We want to sell a compact cash drawer to small shops and cafés that run their till from a tablet and a receipt printer. It stands on the counter under the till, the printer tells it to open, and the cashier pushes it shut. Plan on 50,000 a year at a factory cost under 30 euros, all in. It gets a space 370 mm wide, 400 deep and 120 high, and may weigh 6 kg at most. Open, it may reach 270 mm out of the case, because the cashier stands close.

It holds four euro notes, each kind on its own and held down: 5 (120 x 62 mm), 10 (127 x 67), 20 (133 x 72) and 50 (140 x 77). The eight coins are kept apart too. Allow 2 kg of money; with that in, it should still open fully by itself. Staff must be able to post cheques up to 82 mm wide without opening it. The printer port is fixed: a six-position RJ12 socket, 24 V at 1 A at most for 50 ms across pins 2 and 4, and it reads a switch on pins 3 and 6. We need a key with three states: locked, so that a pulse does nothing; normal; and open, for power cuts. Shut, it must hold against a 100 N pull on the key. Shutting it should take 35 N at most. Expect 300 openings a day for five years, indoors and dry, with slams at up to 1 m/s. Full out with 2 kg of coins, it mustn't tip when someone leans on the front with 30 N. Shops will let us drill the counter.

We run an ordinary metalwork plant with presses, brakes, laser cutting, machining, welding, painting and an assembly line. Moulders, foundries, platers, heat treaters, spring and wire makers and the usual catalogue suppliers are within a day's drive.

## Design

**What the counter and the port settle**

Five cases size the drawer: the throw with 2 kg of money, the push shut, a 100 N pull on the key, a 30 N hand on the open front, and a slam. The duty is 300 × 365 × 5, about 550,000 openings. The port gives 24 W for a moment only, so a spring must throw the drawer and the current may only release it.

**Coins in front of notes**

The four note bays are 78, 70, 73 and 73 mm wide at the floor, which suits the 50, the 10, the 20 and the 5. With dividers and walls the tray is 304 mm wide and the case 335. Two columns of coin cups beside the notes, 26 mm each for a 2 euro coin, would take the case to at least 387 mm, over the 370 allowed. So eight cups stand in two rows ahead of the notes, 57 and 73 mm wide, with scooped fronts.

The bays are 171 mm long and end 282 mm behind the front. Bringing them out whole would need 282 mm of travel plus the 4 mm lock bezel, over the 270 limit. I take 225 mm. That clears all the coins and 114 mm of each bay, and a wire gripper on a spring holds each stack down.

Two slots in the front, 97 x 3 mm, lead cheques under the tray, where 21 mm of height is free.

**Thrown by one spring**

The ejection spring has 1.5 mm wire, 25 mm outside diameter and 18 active coils: 81,500 × 1.5⁴ / (8 × 23.5³ × 18) = 0.22 N/mm. Shut, it is compressed 117 mm and pushes with 26 N; 39 mm later it pushes with 17 N. That gives 0.83 J, or 3.7 N averaged over the travel.

Plain plastic slides are cheapest. I estimate the drawer, trays and money at close to 40 N, so at a friction of 0.2 they need 40 × 0.2 × 0.225 = 1.8 J. Even a spring at the full 35 N hand limit gives only 1.4 J over the same 39 mm. Bought ball slides would run well, but two of them take a large bite out of 30 euros, and their long extension is no use here.

So the drawer runs on four acetal rollers, 20 mm across. With plain bores on dry axles I would expect only about 185 mm of travel, so each roller holds a 5 x 13 x 4 mm ball bearing, greased for life, on a 4.8 mm steel axle. Two sit on the case just inside the opening and carry the drawer's flanges. Two sit on ears at the drawer's rear and run in steel channels, low enough to pass under the front pair. Full out, the pairs are 87.5 mm apart, and a 30 N hand on the front puts 30 × 247 / 87.5 = 85 N on the rear pair, which then bears on the channels' upper flanges. The rollers' faces guide the drawer sideways, with 0.7 mm of play each way. Pads pressed into the case walls and the ears touch only the bearings' inner rings.

As the loaded drawer comes out and overhangs, its rollers carry 40 N at first and some 170 N at the end, a mean near 70 N. At a rolling resistance of 0.02 they take 70 × 0.02 × 0.225 = 0.3 J of the spring's 0.83 J.

**A catch that 15 N can free**

A holding magnet needs current all day and lets go in a power cut. A plain solenoid bolt carries the spring's 26 N directly and rubs both on the drawer and in its guide; dry, at a friction of 0.5, that costs 2 × 0.5 × 26 = 26 N, and the solenoid pulls 15 N.

I use a rotary catch and a pawl. A pin on the drawer sits 13.5 mm from the catch's pivot and the pawl holds the catch at 17.9 mm, so the pawl sees 20 N. Drawing it dry takes about 300 N·mm, or 10 N on the solenoid's 29 mm arm. The pawl bites 2.2 mm, which is gone after 2.7 mm of the 4 mm stroke. The catch then swings open and holds the pawl out, so a short pulse is enough. Both levers are 2.28 mm steel, case-hardened for the duty. The latched catch's tail presses the switch.

A coil of 24 ohms would draw the port's whole 1 A, and any coil below that would exceed it. This one has 28 ohms ± 10 %, so it draws 24 / 25.2 = 0.95 A at most. That lowers the pull from 18 N to 18 × 24 / 28 = 15 N, and to some 13 N with the highest resistance, against the 10 N needed.

**Stopping at both ends**

A steel striker plate on the drawer's rear wall carries the pin, and its lower edge hangs below the drawer's floor between two pairs of rubber buffers, 28 mm across. At the front, an empty drawer arrives with up to the spring's whole 0.83 J. The buffers give some 5 mm at 0.6 J, so here they give 5 × √(0.83 / 0.6) = 6 mm, at a mean of 70 N each. At the rear the drawer overruns the latched position by 1.5 mm so that the pawl can drop in, then squeezes the buffers 2 mm more before the plate meets the latch bracket.

**One key, three states**

The lock is a bought cam lock for a 19 mm hole. Blocking the pawl would leave everything hanging on the latch, so at locked a 3 mm steel arm drops through the drawer's floor behind a raised strap in the base and overlaps it by 4.7 mm. The strap is slanted and draws the drawer in by 0.8 mm, which lets the pawl fall back after a stray pulse. At open, a 4 mm rod from the same arm runs under the tray and pushes the pawl aside.

**Tools that 50,000 a year will pay for**

A 50,000 euro tool adds one euro a drawer in its first year, so nearly everything is pressed, moulded or headed.

- Cover (0.76 mm), drawer (0.91) and base (1.21) are blanked in dies, folded on the brake and powder-coated. That asks for one gauge per piece and holes clear of the bends. M4 would get under two turns in 1.21 mm, so its threads are in clinched standoffs.
- The front and the opening's frame are shallow drawn pans with rounded corners; their openings are punched after forming. The tracks are roll-formed to one constant section.
- Latch bracket, striker plate, crossbar and pawl come from progressive dies, catch and lock arm from compound dies. All are zinc-plated.
- Axles, studs and pins are cold-headed from soft steel and riveted. One stud serves both the front rollers and the buffers.
- Trays are moulded in ABS with even walls and 0.6 degrees of draft; rollers and pusher in acetal. Feet and buffers are compression-moulded rubber. Grippers and rod are bent wire.

Lock, solenoid, switch, lead, ball bearings and screws are bought.

**Order of assembly**

Weld and coat first, and press the bearings into the rollers. Rivet two rollers and the buffers to the base, and the other two rollers to the drawer. Build the latch on its bracket, set the solenoid on the bench, then bolt the unit to the rear wall. Fit lock, arm and rod to the drawer and slide it in from the front. Only then drop in the striker plate and screw it on, because its legs would not pass the front buffers. Add the trays, slide the cover on from the front, and fit its screws and the feet from below.

**Check against the brief**

- Size: met. 335 wide, 106 high, and 357 deep over lock bezel and cable bush.
- Reach: met. 225 + 4 for the bezel + about 6 of buffer give = 235 mm.
- Mass: met on estimate. The nominal figure is 4.6 kg; my tally comes nearer 5.1, or 5.25 with coat and lead. To be weighed.
- Notes, coins and cheques: met, though the 50 and the 20 have only 1 mm to spare across their bays. The grippers should press with about 0.9 N, to be tested.
- Port: plug and pins met. Current met: the coil draws 0.95 A at most. Release on a 50 ms pulse is to be tested, dry as well as greased.
- Opening fully with 2 kg: met on estimate, as the rollers take 0.3 J of the spring's 0.83 J. To be tested, along with how far the drawer rolls back off the front buffers, since ball bearings hardly brake it.
- Shutting force: about 28 N estimated, to be measured.
- Key states: met by the geometry. At locked the arm overlaps the strap by 4.7 mm; at open the rod turns the pawl 10 degrees, and 5.3 free the catch.
- 100 N pull: to be tested. With the spring it is 126 N, which bends the striker pin's tail at 126 × 3.4 / 4.2, about 100 MPa.
- Tipping: met on estimate once screwed down, missed when free-standing; the rear feet then lift at an estimated 4 to 5 N. Two keyholes near the rear take 5 mm screws in the counter, which then hold about (30 − 4.5) × 239 / 305 = 20 N. Two 5 x 40 mm pan-head screws and their plugs must come in every box; they and their card aren't in the parts list yet. They are driven until the undersides of their heads stand 19 mm above the counter, 0.8 mm clear of the base. The card, tied to the key, must say to do this before the drawer is first used.
- Slams: missed on estimate, to be tested. A loaded drawer brings the plate to the bracket if it passes the latched position at more than about 0.3 m/s: that is ½ × 4 × 0.3² = 0.18 J, and there the buffers take only 0.6 × (2 / 5)² = 0.1 J and the spring 0.09 J; at 1 m/s I expect the drawer's rear wall to yield locally and the drawer still to latch. The rear buffers must absorb the full 1 m/s before the plate touches, and without the wall yielding; their give has to be worked out and may cost depth.
- Five years' duty: to be tested. The gripper springs' hooks, at an estimated 900 MPa, come first.
- Cost: not costed, so the 30 euros aren't shown to be kept; parts, tools and labour must be priced before release. Rollers in place of ball slides, riveted pivots and shared studs serve it; the four ball bearings add to it.

A trade-off I accept: a gripper left up is knocked down as the drawer shuts.

Still open: the gripper's spring leans on its anchor while raised, and the latch spring brushes the pawl's stud while the catch is open. Both would wear over 550,000 openings, so the anchor and the spring posts must be moved to clear them. If the drawer is slammed with the key at locked, the arm strikes the frame. That blow has to be worked out at 1 m/s, and arm, lock and frame made to bear it.

The model below still has only 2 mm of rear buffer give. That must be put right before the drawer is released.

design.py (build123d, millimetres) builds the pieces and their assembly, and ends with product, the parts list, where each made piece names the folder of its shop programs. Part 1 of 2:

FILE: design.py
"""Compact cash drawer: steel case, roller drawer, solenoid latch and three-position key lock."""
from math import asin, atan, cos, degrees, hypot, radians, sin, tan

from build123d import *


# Sheet gauges
T_SKIN, T_BODY, T_BASE, T_PLATE, T_LEVER, T_STRIKER, T_ARM = 0.76, 0.91, 1.21, 1.52, 2.28, 2.28, 3.04

# Case. Case, drawer and trays share one datum: on the floor, under the middle of the front face.
WIDTH, DEPTH, TOP = 335, 350, 106
FOOT_H, FOOT_TOP_D, FOOT_SOLE_D, FOOT_X, FOOT_Y = 17, 21, 18, 146, 13.5
COVER_R, COVER_FLANGE = 1.5, 9
HEM, HEM_INSET = 4 * T_SKIN, 3.6
RIM = 5  # depth of the hem and of the frame
OPENING_W, OPENING_H, OPENING_Z, GAP = 320, 68, 59, 1.5
CORNER_R, EDGE_R = 3, 2
LIP_W, LIP_DEPTH = 1, 1.3  # slots and opening are pierced in shallow beads, so their lips turn in by 45 degrees only
SLOT_L, SLOT_W, SLOT_X, SLOT_Z = 97, 3, 81, 50.5
COVER_SCREW_X, COVER_SCREW_Y = 152, 55
BASE_TOP = FOOT_H + T_BASE
TAPPING_CLEAR, M3_CLEAR, M4_CLEAR, STANDOFF_D, STANDOFF_L = 2.8, 3.4, 4.8, 7.1, 6
SLEEVE_D, SLEEVE_L, FOOT_WEB = 6, 5, 5.5  # the foot's screw seats on the sleeve and squeezes the web by a tenth
BUSH_X, BUSH_Z, BUSH_D = 100, 44, 11
KEYHOLE_X, KEYHOLE_Y, KEYHOLE_D, KEYHOLE_W, KEYHOLE_L = 105, 318, 11, 5.5, 12  # slide under two 5 mm screws in the counter, which hold the rear down

# Drawer and running gear
TRAVEL, OVERTRAVEL = 225, 1.5  # full out and without its tray, the drawer is tilted up over its stop and comes out
SLAM = OVERTRAVEL + 2  # the rear buffers give this far before the striker plate meets the bracket
DRAWER_X, DRAWER_REAR, DRAWER_SIDE, DRAWER_BACK, FRONT_DEPTH = 153.3, 287, 72, 68, 9
WELD_TAB, LOCK_TAB, ARM_SLOT = (14, 34), (80, 28, 15), (36, 4.4)  # the slot's edge backs the lock arm if it is slammed while locked
DRAWER_Z = OPENING_Z - OPENING_H / 2 + GAP + T_SKIN
EAR_END, GUSSET_W = 8, 18  # the floor runs on beside each rear roller and braces its ear
TRAY_STOP_Y, TRAY_STOP_Z, TRAY_STOP = 23, 46, (14, 5.5)  # tabs in the sides, which stop the tray when the drawer meets its buffers
ROLLER_D, ROLLER_W, ROLLER_PLAY, SIDE_PLAY = 20, 5.6, 0.2, 0.5  # the rollers' faces guide the drawer; both plays take up the folding tolerance
BEARING_BORE, BEARING_D, BEARING_W, AXLE_PAD_D, AXLE_PAD_H = 5, 13, 4, 7, 0.4  # the pads touch only the bearing's inner ring
FRONT_ROLLER_Y, FRONT_ROLLER_Z = FRONT_DEPTH + SLAM + ROLLER_D / 2, DRAWER_SIDE - T_BODY - ROLLER_D / 2
ROLLER_RELIEF = 2.5  # in the front's side flanges, which stay off the front rollers while the bracket gives in a slam
REAR_ROLLER_Y, REAR_ROLLER_Z = 335, 38.5
TRACK_X = DRAWER_X + AXLE_PAD_H + ROLLER_PLAY + ROLLER_W + SIDE_PLAY
TRACK_Y, TRACK_L, TRACK_W, TRACK_GAP = 20, 322, 6.5, ROLLER_D + 0.8  # they begin under the front rollers, and lead the drawer in
WALL_X, WALL_TOP = TRACK_X + T_BODY, 51
AXLE_D, AXLE_TAIL, AXLE_L = 4.8, 3.5, BEARING_W + 2 * ROLLER_PLAY  # enters the bearing as headed and plated
BUFFER_D, BUFFER_H, BUFFER_X = 28, 6.5, 22  # 70 Shore A, with wall enough to stop the thrown drawer; each meets the striker plate between two screws

# Cam lock for the standard 19 mm hole, 16 across flats
LOCK_Z, LOCK_D, LOCK_FLATS, BEZEL_D, BEZEL_FACE_D, BEZEL_H, PLUG_D = 46, 19, 16, 22.5, 16.5, 4, 14
LOCK_L, TAIL_D, TAIL_FLATS, TAIL_L, KEY_TURN = 25, 6, 4.8, 11, 90
ARM_L, ARM_W = 26, 16
ABUTMENT_L, ABUTMENT_W, ABUTMENT_H, ABUTMENT_TURN = 38, 8, 6.5, 7
DRAW_IN = 0.8  # the slanted abutment draws the locked drawer in, so that the pawl falls back after a pulse
ROD_D, ROD_R, ROD_CHAMFER, ROD_PLAY, CRANK_R, CRANK_Y = 4, 5, 0.8, 0.6, 13, 46
FINGER_Y, FINGER_L, FINGER_RAKE = DRAWER_REAR + 11, 15.5, 20  # the rake leads it past the pawl's ear with the key at open

# Latch and ejector; places on a lever are measured from its pivot
SHELF_Z, SHELF_X, SHELF_Y, PAD_D, PAD_H = 30.5, 76, DRAWER_REAR + T_STRIKER + SLAM, 9, 3
LEG_Y, LEG_TOP, LEG_SCREW_X, LEG_SCREW_Z = DEPTH - T_BASE - T_PLATE, 50, 36, 43
LEVER_Z, PIVOT_PLAY, LEVER_PLAY = SHELF_Z + PAD_H, 0.3, 0.25  # play enough to run as hardened, without grinding
CATCH_AT, CATCH_R, CATCH_TURN, CATCH_TAIL, TAIL_R, STRIKER_R = (-10.5, DRAWER_REAR + 23), 19, 45, 17.5, 2.5, 13.5
ENGAGE, NOSE_PLAY, PAWL_L, PAWL_TURN = 2.2, 0.1, 24, 12
EAR_X, EAR_Y, EAR_W, EAR_TOP = 9.5, SHELF_Y + 1.5, 10, 62
PAWL_AT = (CATCH_AT[0] + CATCH_R - ENGAGE / 2, CATCH_AT[1] + PAWL_L)
NOSE_PAD_AT = (PAWL_AT[0] + 0.5, CATCH_AT[1])  # tooth and nose both lie on this pad, which keeps them in one plane
CATCH_POST, PAWL_POST, PAWL_PIN, PAWL_WINDOW = (9, -5.2), (14, 3), (17.5, -PAWL_L), (10, 5.6)
STUD_D, STUD_TAIL, STRIKER_D, STRIKER_TAIL, POST_D, POST_TAIL, POST_L, HOLE_PLAY = 6, 4, 5, 3.5, 3.2, 2.2, 5.5, 0.2
STRIKER_X, STRIKER_Z, STRIKER_L = CATCH_AT[0] - STRIKER_R, LEVER_Z + 4.5, 5.7
PLATE_X, PLATE_BOTTOM, PLATE_TOP = 44, 20, 60
PLATE_SCREW_X, PLATE_INNER_X, PLATE_SCREW_Z = 38, 8, 33  # a row close over the drawer's fold, which leads the stop's blow into the floor and spares the thin wall
SOLENOID, SOLENOID_THREAD, SOLENOID_HOLES, PLUNGER_D, STROKE, PIN_D, PIN_L = (40, 29, 24), 3, [(-8, -10), (8, 10)], 10, 4, 3, 16
SOLENOID_TURN, SOLENOID_REACH, SETTING = 22, 33, 2  # it pulls nearly square to the pawl's arm, and is set in slots on the bench, before the latch goes in
PLUNGER_AT = (PAWL_AT[0] + PAWL_PIN[0], PAWL_AT[1] + PAWL_PIN[1], SHELF_Z + SOLENOID[2] / 2)
SOLENOID_PLACE = Location((*PLUNGER_AT[:2], SHELF_Z), SOLENOID_TURN) * Pos(SOLENOID_REACH, 0)
# Subminiature switch, holes 9.5 apart: it trips with its lever 8.8 from the holes, and the tail of the latched catch holds it at 7.8
SWITCH, SWITCH_HOLES, SWITCH_HINGE, SWITCH_LEVER_L, SWITCH_LEVER_T, SWITCH_SWING = (20, 10, 6.4), [(-4.75, 2), (4.75, 2)], (-8, -5.6), 22, 0.4, 16
SWITCH_PIVOT = (CATCH_AT[0] - 15, CATCH_AT[1] + CATCH_TAIL + TAIL_R + SWITCH_LEVER_T / 2)
SWITCH_AT = (SWITCH_PIVOT[0] - SWITCH_HINGE[0], SWITCH_PIVOT[1] - SWITCH_HINGE[1], SHELF_Z)
EJECT_X, EJECT_Z, EJECT_PAD_D, GUIDE_L, PUSHER_L, PUSHER_HUB, PUSHER_D, PUSHER_WALL = -60, 50, 15, 51.5, 53.5, 9, 28, 2
KICK = GUIDE_L - PUSHER_HUB - (LEG_Y - PAD_H - DRAWER_REAR - PUSHER_L)

# Trays and grippers
TRAY_FRONT, TRAY_REAR, TRAY_TOP, WALL, DIVIDER, DRAFT = FRONT_DEPTH + 2, DRAWER_REAR - 3, 80, 1.8, 1.2, 0.6
NOTE_WS, NOTE_L, NOTE_FLOOR, COIN_FLOOR, RAMP = (78, 70, 73, 73), 171, 51, 56, 10  # widths at the floor, which lies over the release rod
BAY_WS = [w + 2 * (TRAY_TOP - NOTE_FLOOR) * tan(radians(DRAFT)) for w in NOTE_WS]
TRAY_X = (sum(BAY_WS) + 3 * DIVIDER) / 2 + WALL
BAY_XS = [WALL - TRAY_X + sum(BAY_WS[:k]) + k * DIVIDER + w / 2 for k, w in enumerate(BAY_WS)]
NOTE_FRONT = TRAY_REAR - WALL - NOTE_L
RUNNER_Y = 60  # the runners are cut back at the front, so that the tray tilts out over the drawer's front
LOCK_BAY_X, LOCK_BAY_Y, TRAY_PLAY = 28, CRANK_Y + 4, 0.4
COIN_WALL, SCOOP_R, SCOOP_LEAN = 1.5, 16, 20
COIN_GATE, TRAY_GATE, PROP_D = (0, 90), (12, NOTE_FRONT + RAMP + 6), 4
WIRE_D, WIRE_R, GRIPPER_L, GRIPPER_W, LOOP_L, LOOP_R, PIVOT_L = 1.8, 3, 45, 40, 22, 4, 10
KNUCKLE_R, KNUCKLE_L, BAR_EDGE, BAR_W, BAR_FLANGE, ANCHOR, ANCHOR_W = 1.05, 7, 2.4, 26, 6.5, (12, 6.5), 9
HINGE_Y, HINGE_Z = TRAVEL - 14, TRAY_TOP - KNUCKLE_R
BAR_SCREW_X, BAR_SCREW_Y, BOSS_D, BOSS_H = TRAY_X + 1.2, HINGE_Y + 19, 5.6, 7.2  # outside the bays, over the drawer's sides
FLANGE_Y = BAR_EDGE + BAR_W + 2
GRIPPER_DIP = degrees(asin((HINGE_Z - NOTE_FLOOR - WIRE_D / 2) / GRIPPER_L))
TO_HEM = (TRAVEL - HINGE_Y + HEM / 2, TOP - HEM / 2 - HINGE_Z)  # a raised gripper leans on the cover's hem, with its spring clear of the frame
GRIPPER_LIFT = GRIPPER_DIP + 90 + degrees(atan(TO_HEM[0] / TO_HEM[1]) - asin((HEM + WIRE_D) / 2 / hypot(*TO_HEM)))

# Springs: wire, outside diameter, active coils, free length
EJECT_SPRING, LATCH_SPRING, GRIPPER_SPRING = (1.5, 25, 18, 175), (0.5, 5, 32, 24.5), (0.6, 5, 26, 24)

FEET = [(s * FOOT_X, y) for y in (FOOT_Y, DEPTH - FOOT_Y) for s in (-1, 1)]
COVER_SCREWS = [(s * COVER_SCREW_X, y) for y in (COVER_SCREW_Y, DEPTH - COVER_SCREW_Y) for s in (-1, 1)]
BUFFER_YS = (DRAWER_REAR - TRAVEL - BUFFER_D / 2, DRAWER_REAR + T_STRIKER + OVERTRAVEL + BUFFER_D / 2)
BUFFERS = [(s * BUFFER_X, y) for y in BUFFER_YS for s in (-1, 1)]
ARM_TOUCH = (ARM_W ** 2 / 4 - (BASE_TOP + ABUTMENT_H - LOCK_Z + ARM_L - ARM_W / 2) ** 2) ** 0.5  # where the locked arm's edge crosses the abutment's top
ABUTMENT_PLACE = Location((ARM_TOUCH, LOCK_L + DRAW_IN, BASE_TOP), ABUTMENT_TURN) * Pos(-10, -ABUTMENT_W / 2)
CATCH_STOP_AT = (CATCH_AT[0] - CATCH_TAIL * sin(radians(CATCH_TURN)) - TAIL_R - T_PLATE / 2, CATCH_AT[1] + 14.5)
CATCH_STOP = (6, 6.5)
SOLENOID_SCREWS = [tuple((SOLENOID_PLACE * Pos(*at)).position)[:2] for at in SOLENOID_HOLES]
SWITCH_SCREWS = [(SWITCH_AT[0] + x, SWITCH_AT[1] + y) for x, y in SWITCH_HOLES]
PLATE_SCREWS = [(s * x, PLATE_SCREW_Z) for x in (PLATE_SCREW_X, PLATE_INNER_X) for s in (-1, 1)]

LOW = (Align.CENTER, Align.CENTER, Align.MIN)
CUT = Mode.SUBTRACT


def facing(y):
    """The upright plane at y, with x to the right and z up; its normal points to the front."""
    return Plane.XZ.offset(-y)


def block(xs, ys, zs, mode=Mode.ADD):
    """A box between two x, two y and two z."""
    with Locations((sum(xs) / 2, sum(ys) / 2, sum(zs) / 2)):
        Box(*(abs(b - a) for a, b in (xs, ys, zs)), mode=mode)


def folded(plane, length, t, path, r=None):
    """Bent sheet: path is its middle line on plane, r the inside radius."""
    with BuildPart() as strip:
        with BuildSketch(plane):
            with BuildLine():
                FilletPolyline(*path, radius=(r or t) + t / 2)
            trace(line_width=t)
        extrude(amount=length)
    return strip.part


def turned(profile, rounds=()):
    """A body of revolution from (radius, z) corners; rounds are (corner, radius)."""
    with BuildPart() as body:
        with BuildSketch(Plane.XZ) as half:
            Polygon(*profile, align=None)
            for corner, radius in rounds:
                fillet(half.vertices().sort_by_distance(profile[corner])[0], radius)
        revolve(axis=Axis.Z)
    return body.part


def tube(d, bore, length):
    return turned([(bore / 2, 0), (d / 2, 0), (d / 2, length), (bore / 2, length)])


def emboss(place, d, h, t, hole=0):
    """A round pad, raised h above the sheet's face at place."""
    with Locations(place):
        Cone(d / 2 + h, d / 2, h, align=LOW)
        with Locations((0, 0, -t)):
            Cone(d / 2 + h, d / 2, h, align=LOW, mode=CUT)
        if hole:
            Cylinder(hole / 2, 2 * (h + t), mode=CUT)


def bridge(place, length, w, h, t):
    """A strap, cut along both sides and raised h above the sheet's face at place."""
    with BuildPart() as hump:
        with BuildSketch(Plane.XZ):
            Trapezoid(length, h, 45, align=(Align.CENTER, Align.MIN))
        extrude(amount=w / 2, both=True)
    add(place * hump.part)
    add(place * Pos(0, 0, -t) * hump.part, mode=CUT)


def lance(place, w, length, t):
    """A tab stood up from the sheet's face at place; its window lies toward local +y."""
    with Locations(place):
        block((-w / 2, w / 2), (0, length), (-t, 0), CUT)
        block((-w / 2, w / 2), (-t / 2, t / 2), (-t / 2, length - t / 2))


def wire(path, d, r):
    """Round wire bent along path."""
    with BuildPart() as bent:
        with BuildLine() as line:
            FilletPolyline(*path, radius=r)
        with BuildSketch(Plane(path[0], z_dir=Vector(path[1]) - Vector(path[0]))):
            Circle(d / 2)
        sweep(path=line.line)
    return bent.part


# ---- Case

def hem(length):
    with BuildPart() as edge:
        with BuildSketch(Plane.YZ):
            with Locations((RIM, -HEM / 2)):
                SlotOverall(2 * RIM, HEM)
                SlotOverall(2 * (RIM - T_SKIN), HEM - 2 * T_SKIN, mode=CUT)
            split(bisect_by=Plane.YZ.offset(RIM), keep=Keep.BOTTOM)
        extrude(amount=length / 2, both=True)
    return edge.part


def make_cover():
    x, bottom, bend = WIDTH / 2, FOOT_H - T_SKIN, HEM_INSET - 0.8
    side = [(COVER_SCREW_X - 7, bottom + T_SKIN / 2), (x - T_SKIN / 2, bottom + T_SKIN / 2), (x - T_SKIN / 2, TOP - T_SKIN / 2)]
    with BuildPart() as cover:
        add(folded(facing(DEPTH), DEPTH, T_SKIN, side + [(-u, v) for u, v in side[::-1]], COVER_R))
        with BuildSketch(Plane.XY.offset(bottom)) as clear:  # the flanges narrow beside the feet
            with Locations((0, 0), (0, DEPTH)):
                Rectangle(WIDTH - 2 * COVER_FLANGE, 2 * (COVER_SCREW_Y - 10))
            chamfer(clear.vertices(), 15)
            with Locations(*COVER_SCREWS):
                Circle(M4_CLEAR / 2)
        extrude(amount=T_SKIN, mode=CUT)
        # The hem is slit at the corners
        block((bend - x, x - bend), (0, HEM / 2 + 0.5), (TOP - T_SKIN, TOP), CUT)
        block((-x, x), (0, HEM / 2 + 0.5), (bottom + bend, TOP - bend), CUT)
        add(Pos(0, 0, TOP) * hem(WIDTH - 2 * HEM_INSET))
        for s in (-1, 1):
            add(Location((s * x, 0, (TOP + bottom) / 2), (0, s * 90, 0)) * hem(TOP - bottom - 2 * HEM_INSET))
    return cover.part


def pressed_face(outline, openings, y, rear):
    """The solid behind a pressed panel's face (y = 0) or its back (y = T_SKIN), with a bead sunk at each opening."""
    beads = offset(openings, LIP_W + y * tan(radians(22.5)))
    with BuildPart() as pad:
        extrude(facing(y) * outline, y - rear)
        extrude(facing(y) * beads, -LIP_DEPTH, taper=45, mode=CUT)
        fillet(pad.edges().filter_by_position(Axis.Y, y + LIP_DEPTH - 0.01, y + LIP_DEPTH + 0.01), EDGE_R + y)
        fillet(pad.edges().group_by(Axis.Y)[0], EDGE_R - y)
    return pad.part


def pressed(outline, openings, depth):
    """A shallow pan with its face at y = 0; each opening is pierced through the floor of its bead."""
    solid, hollow = pressed_face(outline, openings, 0, depth), pressed_face(offset(outline, -T_SKIN), openings, T_SKIN, depth)
    with BuildPart() as pan:
        add(solid)
        add(hollow, mode=CUT)
        extrude(facing(0) * openings, -depth, mode=CUT)
    return pan.part


def frame_faces():
    with BuildSketch() as outline, Locations((0, (FOOT_H + TOP - HEM) / 2 - OPENING_Z)):
        RectangleRounded(WIDTH - 2 * HEM, TOP - HEM - FOOT_H, CORNER_R)
    with BuildSketch() as window:
        RectangleRounded(OPENING_W, OPENING_H, CORNER_R + GAP / 2)
    return outline.sketch, window.sketch


def make_frame():
    return pressed(*frame_faces(), RIM)


def make_base():
    x, z, y = WALL_X + T_BASE / 2, FOOT_H + T_BASE / 2, DEPTH - T_BASE / 2
    front, rear, floor_x = RIM + 0.2, DEPTH - 3, TRACK_X - 1
    top = TOP - T_SKIN - 0.4
    with BuildPart() as base:
        add(folded(facing(rear), rear - front, T_BASE, [(-x, DRAWER_SIDE), (-x, z), (x, z), (x, DRAWER_SIDE)]))
        with BuildSketch(Plane.YZ):  # the side walls are tall only at the front rollers
            Polygon((FRONT_ROLLER_Y + 11, DRAWER_SIDE), (FRONT_ROLLER_Y + 33, WALL_TOP), (rear, WALL_TOP), (rear, DRAWER_SIDE), align=None)
        extrude(amount=WIDTH, both=True, mode=CUT)
        add(folded(Plane.YZ.offset(-floor_x), 2 * floor_x, T_BASE, [(rear - 5, z), (y, z), (y, top - T_BASE / 2), (y - 9, top - T_BASE / 2)]))
        with BuildSketch(facing(DEPTH)):  # the rear wall fills the cover and backs its cut edge
            with Locations((0, (FOOT_H + top) / 2)):
                RectangleRounded(WIDTH - 2.5, top - FOOT_H - 6, 1)
        extrude(amount=T_BASE)
        with Locations(facing(DEPTH)):
            with Locations((-LEG_SCREW_X, LEG_SCREW_Z), (LEG_SCREW_X, LEG_SCREW_Z)):
                Hole(M3_CLEAR / 2, 2)
            with Locations((BUSH_X, BUSH_Z)):
                Hole(BUSH_D / 2, 2)
        for places, d in ((FEET + COVER_SCREWS, STANDOFF_D), (BUFFERS, AXLE_TAIL + HOLE_PLAY)):
            with Locations(*[(*at, BASE_TOP) for at in places]):
                Hole(d / 2, 2)
        for s in (-1, 1):
            emboss(Location((s * WALL_X, FRONT_ROLLER_Y, FRONT_ROLLER_Z), (0, -s * 90, 0)), AXLE_PAD_D, T_BODY + AXLE_PAD_H, T_BASE, AXLE_TAIL + HOLE_PLAY)
        with BuildSketch(Plane.XY.offset(FOOT_H)), Locations((-KEYHOLE_X, KEYHOLE_Y), (KEYHOLE_X, KEYHOLE_Y)):
            SlotCenterToCenter(KEYHOLE_L, KEYHOLE_W)
            with Locations((KEYHOLE_L / 2, 0)):
                Circle(KEYHOLE_D / 2)
        extrude(amount=T_BASE, mode=CUT)
        bridge(ABUTMENT_PLACE, ABUTMENT_L, ABUTMENT_W, ABUTMENT_H, T_BASE)
    return base.part


def make_track():
    x, z = T_BODY / 2, (TRACK_GAP + T_BODY) / 2
    return folded(facing(TRACK_L / 2), TRACK_L, T_BODY, [(T_BODY - TRACK_W, -z), (x, -z), (x, z), (T_BODY - TRACK_W, z)])


def make_foot():
    return turned([(SLEEVE_D / 2, FOOT_H), (SLEEVE_D / 2, FOOT_H - FOOT_WEB), (4.5, FOOT_H - FOOT_WEB), (5, 0), (FOOT_SOLE_D / 2, 0), (FOOT_TOP_D / 2, FOOT_H)], [(4, 2)])


def make_buffer():
    return turned([(AXLE_D / 2, 0), (BUFFER_D / 2, 0), (BUFFER_D / 2, BUFFER_H), (4.3, BUFFER_H), (4.2, AXLE_L), (AXLE_D / 2, AXLE_L)], [(2, 1)])


def make_roller():
    """A tyre for the ball bearing; its lip passes side loads to the outer ring."""
    bore, r, lip = BEARING_D / 2, ROLLER_D / 2, BEARING_D / 2 - 0.8
    return turned([(bore, 0), (r, 0), (r, ROLLER_W), (lip, ROLLER_W), (lip, BEARING_W), (bore, BEARING_W)], [(1, 1), (2, 1)])

# Shouldered rivets: shoulder d and length, head d and height, tail d, sheet
AXLE = (AXLE_D, AXLE_L, 8, 1, AXLE_TAIL, T_BODY)
BASE_STUD = (*AXLE[:-1], T_BASE)  # carries a front roller or a buffer
LATCH_STUD = (STUD_D, T_LEVER + LEVER_PLAY, 12, 1.2, STUD_TAIL, T_PLATE)
STRIKER_PIN = (STRIKER_D, STRIKER_L, 0, 0, STRIKER_TAIL, T_STRIKER)
GUIDE_PIN = (STUD_D, GUIDE_L, 9, 1.8, STUD_TAIL, T_PLATE)
SPRING_POST = (POST_D, POST_L, 4.8, 1, POST_TAIL, T_LEVER)

def rivet(d, length, head_d, head_h, tail_d, sheet, riveted=True):
    """Its shoulder stands on z = 0; the tail is upset to 1.5 diameters under the sheet."""
    upset_d, upset_h = 1.5 * tail_d, tail_d / 4
    with BuildPart() as pin:
        Cylinder(d / 2, length, align=LOW)
        if head_d:
            with Locations((0, 0, length)):
                Cylinder(head_d / 2, head_h, align=LOW)
        fillet(pin.edges().sort_by(Axis.Z)[-1], 0.4)
        with BuildSketch():
            Circle(tail_d / 2)
        extrude(amount=-sheet if riveted else -sheet - upset_h * (upset_d / tail_d) ** 2)
        if riveted:
            with Locations((0, 0, -sheet - upset_h)):
                Cylinder(upset_d / 2, upset_h, align=LOW)
    return pin.part


def make_axle():
    return rivet(*AXLE)


def make_base_stud():
    return rivet(*BASE_STUD)


def make_latch_stud():
    return rivet(*LATCH_STUD)


def make_striker_pin():
    return rivet(*STRIKER_PIN)


def make_guide_pin():
    return rivet(*GUIDE_PIN)


def make_spring_post():
    return rivet(*SPRING_POST)


# ---- Drawer

def front_faces():
    with BuildSketch() as outline:
        RectangleRounded(OPENING_W - 2 * GAP, OPENING_H - 2 * GAP, CORNER_R)
    with BuildSketch() as slots, Locations((-SLOT_X, SLOT_Z - OPENING_Z), (SLOT_X, SLOT_Z - OPENING_Z)):
        SlotOverall(SLOT_L, SLOT_W)
    return outline.sketch, slots.sketch


def double_d(d, flats):
    with BuildSketch() as shape:
        Circle(d / 2)
        Rectangle(flats, d, mode=Mode.INTERSECT)
    return shape.sketch


def lock_hole():
    return Pos(0, LOCK_Z - OPENING_Z) * double_d(LOCK_D + 0.3, LOCK_FLATS + 0.3)


def make_drawer_front():
    skin = pressed(*front_faces(), FRONT_DEPTH)
    with BuildPart() as front:
        add(skin)
        extrude(facing(0) * lock_hole(), -T_SKIN, mode=CUT)
        with BuildSketch(Plane.YZ), Locations((FRONT_ROLLER_Y - SLAM, FRONT_ROLLER_Z - OPENING_Z)):  # clears the front rollers
            Circle(ROLLER_D / 2 + ROLLER_RELIEF)
        extrude(amount=WIDTH, both=True, mode=CUT)
    return front.part


def make_drawer():
    x, z, top = DRAWER_X - T_BODY / 2, DRAWER_Z + T_BODY / 2, DRAWER_SIDE - T_BODY / 2
    front, rear, end, y = 3.2, DRAWER_REAR - 3, REAR_ROLLER_Y + EAR_END, DRAWER_REAR - T_BODY / 2
    side, tab_y, back_x = [(OPENING_W / 2 - GAP, top), (x, top), (x, z)], T_SKIN + T_BODY / 2, DRAWER_X - GUSSET_W - 2
    with BuildPart() as drawer:
        add(folded(facing(end), end - front, T_BODY, side + [(-u, v) for u, v in side[::-1]]))
        block((-WIDTH, WIDTH), (0, FRONT_DEPTH + 2), (DRAWER_SIDE - 4, TOP), CUT)
        with BuildSketch(Plane.YZ):  # the sides run on as ears for the rear rollers
            Polygon((rear, TOP), (rear, DRAWER_SIDE - 3), (REAR_ROLLER_Y + 3, REAR_ROLLER_Z + EAR_END), (end, REAR_ROLLER_Z + 3), (end, TOP), align=None)
        extrude(amount=WIDTH, both=True, mode=CUT)
        emboss(Location((DRAWER_X, REAR_ROLLER_Y, REAR_ROLLER_Z), (0, 90, 0)), AXLE_PAD_D, AXLE_PAD_H, T_BODY, AXLE_TAIL + HOLE_PLAY)
        with BuildSketch(Plane.XY.offset(DRAWER_Z)):  # leaves a gusset under each ear
            Polygon((0, rear), (back_x + 2, rear), (DRAWER_X - 8, end), (0, end), align=None)
            mirror(about=Plane.YZ)
        extrude(amount=T_BODY, mode=CUT)
        add(folded(Plane.XY.offset(DRAWER_Z + 5), WELD_TAB[1], T_BODY, [(x, FRONT_DEPTH), (x, tab_y), (x - WELD_TAB[0], tab_y)]))
        lance(Plane((DRAWER_X - T_BODY, TRAY_STOP_Y, TRAY_STOP_Z), x_dir=(0, 0, -1), z_dir=(-1, 0, 0)).location, *TRAY_STOP, T_BODY)
        split(bisect_by=Plane.YZ)
        mirror(about=Plane.YZ)
        add(folded(Plane.YZ.offset(-back_x), 2 * back_x, T_BODY, [(rear - 5, z), (y, z), (y, DRAWER_BACK)]))
        root, waist, crown = LOCK_TAB  # the lock's nut clamps this tab to the front, and so ties both to the floor
        add(folded(Plane.YZ.offset(-root), 2 * root, T_BODY, [(FRONT_DEPTH, z), (tab_y, z), (tab_y, LOCK_Z + crown)]))
        with BuildSketch(facing(0)):
            Polygon((root, DRAWER_Z + 6), (root, TOP), (crown, TOP), (crown, LOCK_Z + crown), (waist, LOCK_Z), align=None)
            mirror(about=Plane.YZ)
            add(Pos(0, OPENING_Z) * lock_hole())
        extrude(amount=-FRONT_DEPTH, mode=CUT)
        with BuildSketch(facing(DRAWER_REAR)):
            with Locations((0, LOCK_Z + 20)):  # the rod's bearing, open at the top
                SlotCenterToCenter(40, ROD_D + ROD_PLAY, rotation=90)
            with Locations(*PLATE_SCREWS):
                Circle(M3_CLEAR / 2)
        extrude(amount=T_BODY, mode=CUT)
        with BuildSketch(Plane.XY.offset(DRAWER_Z)):
            with Locations((-6, LOCK_L + T_ARM / 2)):
                SlotOverall(*ARM_SLOT)
        extrude(amount=T_BODY, mode=CUT)
    return drawer.part


def make_striker_plate():
    y, z, half, relief = DRAWER_REAR + T_STRIKER / 2, STRIKER_Z + T_STRIKER / 2, 6, STRIKER_Z - 1.5 * T_STRIKER
    with BuildPart() as plate:
        with BuildSketch(facing(DRAWER_REAR)) as web:
            with Locations((0, (PLATE_BOTTOM + PLATE_TOP) / 2)):
                Rectangle(2 * PLATE_X, PLATE_TOP - PLATE_BOTTOM)
            with Locations((STRIKER_X, relief + 20)):  # frees the striker's tongue
                Rectangle(2 * half + 5, 40, mode=CUT)
            fillet(web.vertices(), 1)
            with Locations((0, LOCK_Z - 20)):  # caps the rod's bearing
                SlotCenterToCenter(40, ROD_D + ROD_PLAY, rotation=90, mode=CUT)
            with Locations(*PLATE_SCREWS):  # tapped M3
                Circle(1.5, mode=CUT)
        extrude(amount=-T_STRIKER)
        add(folded(Plane.YZ.offset(STRIKER_X - half), 2 * half, T_STRIKER, [(y, relief - 2), (y, z), (CATCH_AT[1] + half, z)]))
        fillet(plate.edges().filter_by(Axis.Z).group_by(Axis.Y)[-1], 4)
        with Locations((STRIKER_X, CATCH_AT[1], STRIKER_Z)):
            Hole((STRIKER_TAIL + HOLE_PLAY) / 2, T_STRIKER)
    return plate.part


def make_lock_arm():
    with BuildPart() as arm:
        with BuildSketch():
            with Locations(((ARM_W / 2 - ARM_L) / 2, 0)):
                SlotOverall(ARM_L + ARM_W / 2, ARM_W)
            add(double_d(TAIL_D + HOLE_PLAY, TAIL_FLATS + HOLE_PLAY), mode=CUT)
            with Locations((-CRANK_R, 0)):
                Circle((ROD_D + HOLE_PLAY) / 2, mode=CUT)
        extrude(amount=T_ARM)
    return arm.part


ROD_PATH = [(-CRANK_R, LOCK_L, 0), (-CRANK_R, CRANK_Y, 0), (0, CRANK_Y, 0),
            (0, FINGER_Y + FINGER_L * tan(radians(FINGER_RAKE)), 0), (0, FINGER_Y, FINGER_L)]


def make_release_rod():
    with BuildPart() as rod:
        add(wire(ROD_PATH, ROD_D, ROD_R))
        chamfer(rod.faces().filter_by(GeomType.PLANE).edges(), ROD_CHAMFER)
    return rod.part


# ---- Latch and ejector

def make_latch_bracket():
    y, z = LEG_Y + T_PLATE / 2, SHELF_Z - T_PLATE / 2
    with BuildPart() as bracket:
        add(folded(Plane.YZ.offset(-SHELF_X), 2 * SHELF_X, T_PLATE, [(SHELF_Y, z), (y, z), (y, LEG_TOP)], r=1))
        fillet(bracket.edges().filter_by(Axis.Z).group_by(Axis.Y)[0] + bracket.edges().filter_by(Axis.Y).group_by(Axis.Z)[-1].group_by(Axis.X)[-1], 3)
        with BuildSketch(facing(LEG_Y)):  # seat of the ejection spring
            with Locations((EJECT_X, EJECT_Z)):
                RectangleRounded(2 * (SHELF_X + EJECT_X), EJECT_SPRING[1] + 8, 3)
        extrude(amount=-T_PLATE)
        emboss(facing(LEG_Y).location * Pos(EJECT_X, EJECT_Z), EJECT_PAD_D, PAD_H, T_PLATE, STUD_TAIL + HOLE_PLAY)
        lance(Location((*CATCH_STOP_AT, SHELF_Z), (0, 0, 90)), *CATCH_STOP, T_PLATE)
        for at in (CATCH_AT, PAWL_AT):
            emboss((*at, SHELF_Z), PAD_D, PAD_H, T_PLATE, STUD_TAIL + HOLE_PLAY)
        emboss((*NOSE_PAD_AT, SHELF_Z), PAD_D, PAD_H, T_PLATE)
        with BuildSketch(Plane.XY.offset(SHELF_Z)):
            with Locations(*SOLENOID_SCREWS):
                SlotCenterToCenter(SETTING, M3_CLEAR, rotation=SOLENOID_TURN)
            with Locations(*SWITCH_SCREWS):  # tapped M2
                Circle(1)
        extrude(amount=-T_PLATE, mode=CUT)
        with Locations(facing(LEG_Y)), Locations((-LEG_SCREW_X, LEG_SCREW_Z), (LEG_SCREW_X, LEG_SCREW_Z)):
            Hole(M3_CLEAR / 2, 2)
    return bracket.part


def make_catch():
    front, rear, root = -STRIKER_D / 2 - 0.2, STRIKER_D / 2 + 0.2, 3.5 - STRIKER_R
    heel = (CATCH_R - ENGAGE + 0.2, 5.6)  # the pawl falls on it, which limits its bite wherever the solenoid is set
    with BuildPart() as catch:
        with BuildSketch() as outline:
            with BuildLine():
                rim = CenterArc((0, 0), CATCH_R, 0, -CATCH_TURN - 3)
                Polyline(rim @ 1, (0, -9.5), (-STRIKER_R - 1, -8), (-STRIKER_R - 3, front), (root, front), (root, rear), (-22.5, rear), (-22.5, 6.2),
                         (-TAIL_R, 7.5), (-TAIL_R, CATCH_TAIL), (TAIL_R, CATCH_TAIL), (TAIL_R, 9), heel, (CATCH_R - 4, 0), rim @ 0)
            make_face()
            fillet([v for v in outline.vertices() if v.Y < CATCH_TAIL - 1 and v.X < CATCH_R - 1], 1)
            with Locations((0, CATCH_TAIL)):
                Circle(TAIL_R)
            Circle((STUD_D + PIVOT_PLAY) / 2, mode=CUT)
            with Locations(CATCH_POST):
                Circle((POST_TAIL + HOLE_PLAY) / 2, mode=CUT)
        extrude(amount=T_LEVER)
    return catch.part


def make_pawl():
    ear_x, ear_y, back = EAR_X - PAWL_AT[0] + T_LEVER / 2, EAR_Y - PAWL_AT[1], PAWL_PIN[0] + 5
    root, nose, edge = ear_x + 1.6 * T_LEVER, NOSE_PLAY - PAWL_L, PAWL_POST[0] + 4.5
    with BuildPart() as pawl:
        with BuildSketch() as outline:
            Polygon((-ENGAGE / 2, nose), (root, nose), (root, ear_y), (root + 6, ear_y), (back, -PAWL_L - 4), (back, 4 - PAWL_L), (edge, -10), (edge, 7.5),
                    (-2, 7), (-7, 3), (-7, -3), (-ENGAGE / 2, -11), align=None)
            fillet([v for v in outline.vertices() if v.X > root + 1 or v.Y > 1 - PAWL_L], 3)
            Circle((STUD_D + PIVOT_PLAY) / 2, mode=CUT)
            with Locations(PAWL_POST):
                Circle((POST_TAIL + HOLE_PLAY) / 2, mode=CUT)
            with Locations(Location(PAWL_PIN, SOLENOID_TURN) * Pos((PIN_D - PAWL_WINDOW[0]) / 2, -0.7)):  # lost motion, so that the key leaves the plunger alone
                RectangleRounded(*PAWL_WINDOW, 1.2, mode=CUT)
        extrude(amount=T_LEVER)
        add(folded(facing(ear_y), -EAR_W, T_LEVER, [(root + 1, T_LEVER / 2), (ear_x, T_LEVER / 2), (ear_x, EAR_TOP - LEVER_Z)]))
        fillet(pawl.edges().filter_by(Axis.X).group_by(Axis.Z)[-1], 2)
    return pawl.part


def make_pusher():
    """Slides on the guide pin, whose head runs in its bore and keeps the ejection spring captive."""
    bore, step, r, w = STUD_D / 2 + 0.125, PUSHER_HUB - PUSHER_L, EJECT_SPRING[1] / 2 - EJECT_SPRING[0] - 0.5, PUSHER_WALL
    return turned([(r - w, 0), (PUSHER_D / 2, 0), (PUSHER_D / 2, -w), (r, -w), (r - 0.5, step - w), (5.2, step - w), (5, -PUSHER_L),
                   (bore + 0.1, -PUSHER_L), (bore, step), (r - w - 0.5, step)], [(3, 0.5), (4, 2.5), (5, 0.5), (9, 0.5)])


def coil(spring, length):
    return tube(spring[1], spring[1] - 2 * spring[0], length)


def span(a, b, inset):
    """Where a spring starts and ends between two hooking points."""
    way = (b - a).normalized() * inset
    return a + way, b - way


POSTS = [Vector(at[0] + post[0], at[1] + post[1], LEVER_Z + T_LEVER) for at, post in ((CATCH_AT, CATCH_POST), (PAWL_AT, PAWL_POST))]
LATCH_ENDS = span(*(p + Vector(0, 0, POST_L / 2) for p in POSTS), POST_D / 2)
EJECT_ENDS = Vector(EJECT_X, LEG_Y, EJECT_Z), Vector(EJECT_X, DRAWER_REAR + PUSHER_WALL, EJECT_Z)
GRIPPER_ENDS = span(Vector(0, HINGE_Y + ANCHOR[0], HINGE_Z - ANCHOR[1]),
                    Vector(0, HINGE_Y - LOOP_L * cos(radians(GRIPPER_DIP)), HINGE_Z - LOOP_L * sin(radians(GRIPPER_DIP))), 1.1)


def make_ejection_spring():
    return coil(EJECT_SPRING, (EJECT_ENDS[1] - EJECT_ENDS[0]).length)


def make_latch_spring():
    return coil(LATCH_SPRING, (LATCH_ENDS[1] - LATCH_ENDS[0]).length)


def make_gripper_spring():
    return coil(GRIPPER_SPRING, (GRIPPER_ENDS[1] - GRIPPER_ENDS[0]).length)


# ---- Trays and grippers

def tray_plan(rear, inset, r):
    """The plan of a tray, with the bay that clears the lock."""
    x, y, bay_x, bay_y = TRAY_X - inset, TRAY_FRONT + inset, LOCK_BAY_X + inset, LOCK_BAY_Y + inset
    with BuildSketch(Plane.XY.offset(TRAY_TOP)) as plan:
        Polygon((-x, y), (-bay_x, y), (-bay_x, bay_y), (bay_x, bay_y), (bay_x, y), (x, y), (x, rear), (-x, rear), align=None)
        fillet(plan.vertices(), r)
    return plan.sketch


def note_bay(x, w):
    with BuildPart() as bay:
        with BuildSketch(Plane.XY.offset(TRAY_TOP)), Locations((x, NOTE_FRONT + NOTE_L / 2)):
            RectangleRounded(w, NOTE_L, 1.5)
        extrude(amount=NOTE_FLOOR - TRAY_TOP, taper=DRAFT)
        fillet(bay.edges().group_by(Axis.Z)[0], 0.5)
    return bay.part


def make_money_tray():
    sole, under, well, skirt = DRAWER_Z + T_BODY, NOTE_FLOOR - WALL, COIN_FLOOR - WALL, TRAY_REAR - WALL - 0.3
    stop = TRAY_STOP_Y + T_BODY / 2 + TRAY_PLAY
    bays = [note_bay(x, w) for x, w in zip(BAY_XS, BAY_WS)]
    with BuildPart() as space:  # room for the release rod and for posted papers, between the runners
        with BuildSketch(Plane.YZ):
            Polygon((0, sole), (skirt, sole), (skirt - 0.3, under), (NOTE_FRONT + RAMP - 0.4, under), (NOTE_FRONT - 0.4, well), (0, well), align=None)
        extrude(amount=TRAY_X, both=True)
        with BuildSketch(Plane.XY.offset(sole)):
            Rectangle(2 * (TRAY_X - WALL - 0.3), 2 * DEPTH)
        extrude(amount=TRAY_TOP, taper=DRAFT, mode=Mode.INTERSECT)
        fillet(space.edges().filter_by(lambda edge: edge.center().Z > sole + 0.1 and edge.center().Y > 1), 0.8)
    with BuildPart() as rib:  # in a slam the rear wall bears here on a striker screw's head
        with BuildSketch(Plane.YZ):
            Polygon((skirt + 0.5, sole), (skirt + 0.5, under), (skirt - 32, under), (skirt - 3, sole), align=None)
        extrude(amount=WALL, both=True)
        with BuildSketch(Plane.XY.offset(under)):
            Rectangle(WALL, 2 * DEPTH)
        extrude(amount=sole - under, taper=DRAFT, mode=Mode.INTERSECT)
    with BuildPart() as tray:
        extrude(tray_plan(TRAY_REAR, 0, 3), TRAY_TOP - sole, dir=(0, 0, -1), taper=DRAFT)
        extrude(tray_plan(NOTE_FRONT - WALL, WALL, 2), TRAY_TOP - COIN_FLOOR, dir=(0, 0, -1), taper=DRAFT, mode=CUT)
        fillet(tray.edges().filter_by_position(Axis.Z, COIN_FLOOR - 0.1, COIN_FLOOR + 0.1), 1)
        add(bays, mode=CUT)
        with BuildSketch(Plane.YZ):  # ramp at the front of the note bays
            Polygon((NOTE_FRONT - 0.4, NOTE_FLOOR), (NOTE_FRONT + RAMP, NOTE_FLOOR), (NOTE_FRONT - 0.4, COIN_FLOOR + 0.2), align=None)
        extrude(amount=TRAY_X - WALL, both=True)
        add(space.part, mode=CUT)
        with BuildSketch(Plane.YZ):  # the runners' front ends bear on the drawer's tabs
            Polygon((0, sole), (RUNNER_Y, sole), (stop + 0.15, TRAY_STOP_Z - 2), (stop, well), (0, well), align=None)
        extrude(amount=WIDTH, both=True, mode=CUT)
        with BuildSketch(Plane.YZ), Locations((HINGE_Y + FLANGE_Y, TRAY_TOP)):  # notches for the crossbar's flange
            Trapezoid(3, BAR_FLANGE - 0.5, 87, rotation=180, align=(Align.CENTER, Align.MIN))
        extrude(amount=TRAY_X - WALL - 2, both=True, mode=CUT)
        with BuildSketch(facing(TRAY_REAR)), Locations((0, sole)):  # passes the release rod
            Trapezoid(ROD_D + 8, under - sole, 85, align=(Align.CENTER, Align.MIN))
        extrude(amount=WALL + 2, mode=CUT)
        with Locations((-PLATE_SCREW_X, 0), (PLATE_SCREW_X, 0)):
            add(rib.part)
        with Locations((*TRAY_GATE, sole)):  # props the floor
            Cone(PROP_D / 2, PROP_D / 2 + 0.3, under - sole, align=LOW)
        with Locations((*COIN_GATE, COIN_FLOOR)):  # clears the coin tray's gate mark
            Hole(4, 0.4)
        with Locations((-BAR_SCREW_X, BAR_SCREW_Y, TRAY_TOP - BOSS_H), (BAR_SCREW_X, BAR_SCREW_Y, TRAY_TOP - BOSS_H)):  # bosses for the crossbar
            Cone(BOSS_D / 2 - 0.1, BOSS_D / 2, BOSS_H, align=LOW)
            with Locations((0, 0, 1)):
                Cone(0.8, 0.88, BOSS_H - 1, align=LOW, mode=CUT)
    return tray.part

def coin_cell(xs, ys):
    """A cup whose front leans and curves into the floor, so that a finger sweeps a coin up and out."""
    depth = TRAY_TOP - COIN_FLOOR - COIN_WALL
    side, front = (depth * tan(radians(angle)) for angle in (DRAFT, SCOOP_LEAN))
    with BuildPart() as cell:
        for z, a, b in ((TRAY_TOP, 0, 0), (TRAY_TOP - depth, side, front)):
            with BuildSketch(Plane.XY.offset(z)), Locations((sum(xs) / 2, (sum(ys) + b - a) / 2)):
                Rectangle(abs(xs[1] - xs[0]) - 2 * a, ys[1] - ys[0] - a - b)
        loft(ruled=True)
        fillet(cell.edges().group_by(Axis.Z)[0].sort_by(Axis.Y)[0], SCOOP_R)
        fillet(cell.edges().filter_by(lambda edge: edge.center().Z < TRAY_TOP - 0.1 and not (edge.center().Y < ys[1] - 1 and abs(edge.center().X - sum(xs) / 2) < 1)), 2)
    return cell.part


def make_coin_tray():
    inset = WALL + TRAY_PLAY
    x, front, rear, row = TRAY_X - inset - COIN_WALL, TRAY_FRONT + inset + COIN_WALL, NOTE_FRONT - inset, LOCK_BAY_Y + inset
    rows = [(LOCK_BAY_X + inset + COIN_WALL, (front, row)), (COIN_WALL / 2, (row + 3 * COIN_WALL, rear - COIN_WALL))]
    with BuildPart() as tray:
        extrude(tray_plan(rear, inset, 3), TRAY_TOP - COIN_FLOOR, dir=(0, 0, -1), taper=DRAFT)
        fillet(tray.edges().group_by(Axis.Z)[0], 2)
        for start, ys in rows:
            middle = (start + x) / 2
            for s in (-1, 1):
                for a, b in ((start, middle - COIN_WALL / 2), (middle + COIN_WALL / 2, x)):
                    add(coin_cell((s * a, s * b), ys), mode=CUT)
            with BuildSketch(Plane.YZ) as core:  # cored out under the scoops
                y, lean = ys[0] - COIN_WALL / cos(radians(SCOOP_LEAN)), tan(radians(SCOOP_LEAN))
                top = TRAY_TOP - COIN_WALL - 0.5
                Polygon((ys[0] - 2 * COIN_WALL - 0.2, COIN_FLOOR), (ys[0] + 30, COIN_FLOOR), (ys[0] + 30, top), (ys[0] - 2 * COIN_WALL + 0.1, top), align=None)
                with BuildSketch(Plane.YZ, mode=Mode.PRIVATE) as cup:
                    Polygon((y, TRAY_TOP), (y + (TRAY_TOP - COIN_FLOOR) * lean, COIN_FLOOR), (DEPTH, COIN_FLOOR), (DEPTH, TRAY_TOP), align=None)
                    fillet(cup.vertices().group_by(Axis.Y)[0].sort_by(Axis.X)[0], SCOOP_R + COIN_WALL)
                add(cup.sketch_local, mode=CUT)
            extrude(amount=TRAY_X, both=True, mode=CUT)
    return tray.part


def make_crossbar():
    rear, y, z = BAR_EDGE + BAR_W, ANCHOR[0] + T_BODY / 2, KNUCKLE_R + T_BODY / 2
    knuckle_x, flange_x = GRIPPER_W / 2 + WIRE_R + KNUCKLE_L / 2, TRAY_X - WALL - 1.5
    with BuildPart() as knuckle:
        with BuildSketch(Plane.YZ):
            with BuildLine():
                Line((BAR_EDGE + 1, z), (0, z))
                CenterArc((0, 0), z, 90, 270)
            trace(line_width=T_BODY)
        extrude(amount=KNUCKLE_L / 2, both=True)
    with BuildPart() as anchor:  # the spring hooks into its hole
        add(folded(Plane.YZ.offset(-ANCHOR_W / 2), ANCHOR_W, T_BODY, [(y + 4, z), (y, z), (y, -ANCHOR[1] - 2.5)]))
        with Locations(facing(y).location * Pos(0, -ANCHOR[1])):
            Hole(0.9, 1)
    with BuildPart() as bar:
        with BuildSketch(Plane.XY.offset(KNUCKLE_R)):
            with Locations((0, BAR_EDGE + BAR_W / 2)):
                RectangleRounded(2 * BAR_SCREW_X + 8, BAR_W, 1)
            with Locations(*[(x, 0) for x in BAY_XS]):
                RectangleRounded(ANCHOR_W + 5, 2 * (y + 2.2), 1, mode=CUT)
            with Locations((-BAR_SCREW_X, BAR_SCREW_Y - HINGE_Y), (BAR_SCREW_X, BAR_SCREW_Y - HINGE_Y)):
                Circle(TAPPING_CLEAR / 2, mode=CUT)
        extrude(amount=T_BODY)
        add(folded(Plane.YZ.offset(-flange_x), 2 * flange_x, T_BODY, [(rear - 2, z), (FLANGE_Y, z), (FLANGE_Y, z - BAR_FLANGE + 0.5)]))
        with Locations(*[(x, 0) for x in BAY_XS]):
            add(anchor.part)
            with Locations((-knuckle_x, 0), (knuckle_x, 0)):
                add(knuckle.part)
    return bar.part


GRIPPER_HALF = [(GRIPPER_W / 2 + PIVOT_L, 0), (GRIPPER_W / 2, 0), (GRIPPER_W / 2, -GRIPPER_L), (LOOP_R, -GRIPPER_L), (LOOP_R, -LOOP_L)]
GRIPPER_PATH = [(x, y, 0) for x, y in GRIPPER_HALF] + [(-x, y, 0) for x, y in GRIPPER_HALF[::-1]]


def make_gripper():
    return wire(GRIPPER_PATH, WIRE_D, WIRE_R)


# ---- Bought parts

def make_bearing():
    """Drawn as one ring, without its balls."""
    return tube(BEARING_D, BEARING_BORE, BEARING_W)


def make_screw(d, length, head_d, head_h):
    with BuildPart() as screw:
        add(turned([(0, -length), (d / 2, -length), (d / 2, 0), (head_d / 2, 0), (head_d / 2, head_h), (0, head_h)], [(4, head_h / 2)]))
        with Locations((0, 0, head_h)), PolarLocations(0, 2, angular_range=180):
            Box(d, d / 5, head_h, mode=CUT)
    return screw.part


def make_nut(d, flats, height, ring=0):
    with BuildPart() as nut:
        with BuildSketch():
            RegularPolygon(flats / 2, 6, major_radius=False)
        extrude(amount=height)
        if ring:  # holds the nylon insert
            with Locations((0, 0, height)):
                Cone(0.47 * flats, 0.4 * flats, ring, align=LOW)
        Hole(d / 2)
    return nut.part


def make_lock_shell():
    with BuildPart() as shell:
        add(turned([(0, 0), (BEZEL_D / 2, 0), (BEZEL_D / 2, 1), (BEZEL_FACE_D / 2, BEZEL_H), (0, BEZEL_H)], [(2, 1)]))
        extrude(double_d(LOCK_D, LOCK_FLATS), 1 - LOCK_L)
        Hole(PLUG_D / 2 + 0.1)
    return shell.part


def make_lock_plug():
    with BuildPart() as plug:
        add(turned([(0, -LOCK_L), (PLUG_D / 2, -LOCK_L), (PLUG_D / 2, BEZEL_H), (3.2, BEZEL_H), (0, BEZEL_H - 1.6)]))
        extrude(Pos(0, 0, -LOCK_L) * double_d(TAIL_D, TAIL_FLATS), -TAIL_L)
        with BuildSketch(Plane.XY.offset(BEZEL_H)):  # warded keyway
            Polygon((-0.9, 3.8), (-0.9, 1), (0, 0), (-0.9, -1), (-0.9, -3.8), (0.7, -3.8), (0.7, -1.4), (1.5, 0), (0.7, 1.4), (0.7, 3.8), align=None)
        extrude(amount=-18, mode=CUT)
    return plug.part


def make_solenoid():
    length, width, height = SOLENOID
    with BuildPart() as solenoid:
        Box(length, width, height, align=LOW)
        with Locations((0, 0, height / 2)):
            Box(length - 4, width, height - 4, mode=CUT)
            Cylinder(9.5, length - 4, rotation=(0, 90, 0))
            with Locations((-length / 2, 0)):
                Cylinder(PLUNGER_D / 2 + 0.1, 2 * (20 + STROKE), rotation=(0, 90, 0), mode=CUT)
        for x in (-6, 6):  # solder lugs
            block((x - 1.5, x + 1.5), (9, width / 2 + 3), (height / 2 - 0.25, height / 2 + 0.25))
        with Locations(*SOLENOID_HOLES):  # mounting collars, tapped M3
            Cylinder(2.5, SOLENOID_THREAD, align=LOW)
            Hole(1.5, SOLENOID_THREAD)
    return solenoid.part


def make_plunger():
    with BuildPart() as plunger:
        with BuildSketch(Plane.YZ.offset(-3.5)):
            Circle(PLUNGER_D / 2)
        extrude(amount=SOLENOID_REACH - SOLENOID[0] / 2 + 23.5)
        Hole(PIN_D / 2)
    return plunger.part


def make_plunger_pin():
    """A slotted spring pin as it sits; free, it is 3.3 to 3.5 across."""
    with BuildPart() as pin:
        add(tube(PIN_D, PIN_D - 1.2, PIN_L))
        block((-PIN_D, 0), (-0.1, 0.1), (0, PIN_L), CUT)
    return pin.part


def make_switch():
    with BuildPart() as switch:
        Box(*SWITCH, align=LOW)
        with Locations(*SWITCH_HOLES):
            Hole(1.15)
        for x in (-8, 0, 8):  # solder lugs
            block((x - 0.25, x + 0.25), (SWITCH[1] / 2, SWITCH[1] / 2 + 3), (2, 4.4))
        with Locations((SWITCH_HINGE[0] + 5, -SWITCH[1] / 2, SWITCH[2] / 2)):  # its button, pressed
            Box(2, 0.6, 3)
        with Locations(SWITCH_HINGE):  # cheeks and pin of the lever
            Box(3, 3, SWITCH[2], align=LOW)
            block((-1.5, 1.5), (-1.5, 1.5), (1.2, 5.2), CUT)
            Cylinder(0.5, SWITCH[2], align=LOW)
    return switch.part


def make_switch_lever():
    with BuildPart() as lever:
        with BuildSketch():
            Circle(0.9)
            with Locations((SWITCH_LEVER_L / 2, 0)):
                SlotCenterToCenter(SWITCH_LEVER_L, SWITCH_LEVER_T)
            Circle(0.55, mode=CUT)
        extrude(amount=3.6)
    return lever.part


def make_strain_relief():
    r = BUSH_D / 2
    return turned([(2, -7), (r - 1, -7), (r + 0.4, -T_BASE - 0.5), (r + 0.4, -T_BASE), (r, -T_BASE), (r, 0), (r + 1.5, 0), (r + 1, 3), (2, 3)])


def make_cable_plug():
    with BuildPart() as plug:  # 6P6C modular plug, 9.65 wide and 6.6 high
        Box(9.65, 13, 6.6, align=LOW)
        with BuildSketch(Plane.YZ):
            Polygon((6.5, 6.6), (6.5, 7.4), (-5, 9.8), (-5, 9.1), (4, 7.2), (4, 6.6), align=None)
        extrude(amount=1.6, both=True)
    return plug.part


def along(ends, x=0):
    return Pos(x, 0, 0) * Plane(ends[0], z_dir=ends[1] - ends[0]).location


if __name__ == "__main__":
    track, roller, bearing, axle, base_stud, foot, buffer = make_track(), make_roller(), make_bearing(), make_axle(), make_base_stud(), make_foot(), make_buffer()
    stud, post, gripper, gripper_spring = make_latch_stud(), make_spring_post(), make_gripper(), make_gripper_spring()
    m4x10, m4x6, m3x8, m3x5 = make_screw(4, 10, 8, 3.1), make_screw(4, 6, 8, 3.1), make_screw(3, 8, 5.6, 2.4), make_screw(3, 5, 5.6, 2.4)
    m3x4, m2x8, tapping, m3_nut = make_screw(3, 4, 5.6, 2.4), make_screw(2, 8, 4, 1.6), make_screw(2.2, 6.5, 4.2, 1.8), make_nut(3, 5.5, 2.4, 1.6)
    standoff, sleeve, washer = tube(STANDOFF_D, 4, STANDOFF_L), tube(SLEEVE_D, 4.3, SLEEVE_L), tube(7, 3.2, 0.5)
    DOWN, FORWARD, BACKWARD = (180, 0, 0), (90, 0, 0), (-90, 0, 0)
    axles = [Location((s * (TRACK_X - AXLE_PAD_H), FRONT_ROLLER_Y, FRONT_ROLLER_Z), (0, -s * 90, 0)) for s in (-1, 1)]
    axles += [Location((s * (DRAWER_X + AXLE_PAD_H), REAR_ROLLER_Y, REAR_ROLLER_Z), (0, s * 90, 0)) for s in (-1, 1)]
    buffers, underside = [Location((*at, BASE_TOP)) for at in BUFFERS], SHELF_Z - T_PLATE
    track_at = (TRACK_Y + TRACK_L / 2, REAR_ROLLER_Z + (TRACK_GAP - ROLLER_D) / 2)
    plug_y = DEPTH + 70
    assembly = Compound(children=[
        Location() * make_cover(),  # Cover-1
        Location((0, 0, OPENING_Z)) * make_frame(),  # Frame-1
        Location() * make_base(),  # Base-1
        *[Location((s * TRACK_X, *track_at), (0, 0, 90 - s * 90)) * track for s in (-1, 1)],  # Track
        *[Location((*at, FOOT_H)) * standoff for at in FEET + COVER_SCREWS],  # Standoff
        *[place * base_stud for place in axles[:2] + buffers],  # Base stud
        *[place * axle for place in axles[2:]],  # Axle
        *[place * Pos(0, 0, ROLLER_PLAY) * roller for place in axles],  # Roller
        *[place * Pos(0, 0, ROLLER_PLAY) * bearing for place in axles],  # Bearing
        *[place * buffer for place in buffers],  # Buffer
        *[Location(at) * foot for at in FEET],  # Foot
        *[Location((*at, FOOT_H - SLEEVE_L)) * sleeve for at in FEET],  # Foot sleeve
        *[Location((*at, FOOT_H - SLEEVE_L), DOWN) * m4x10 for at in FEET],  # Foot screw

        *[Location((*at, FOOT_H - T_SKIN), DOWN) * m4x6 for at in COVER_SCREWS],  # Cover screw
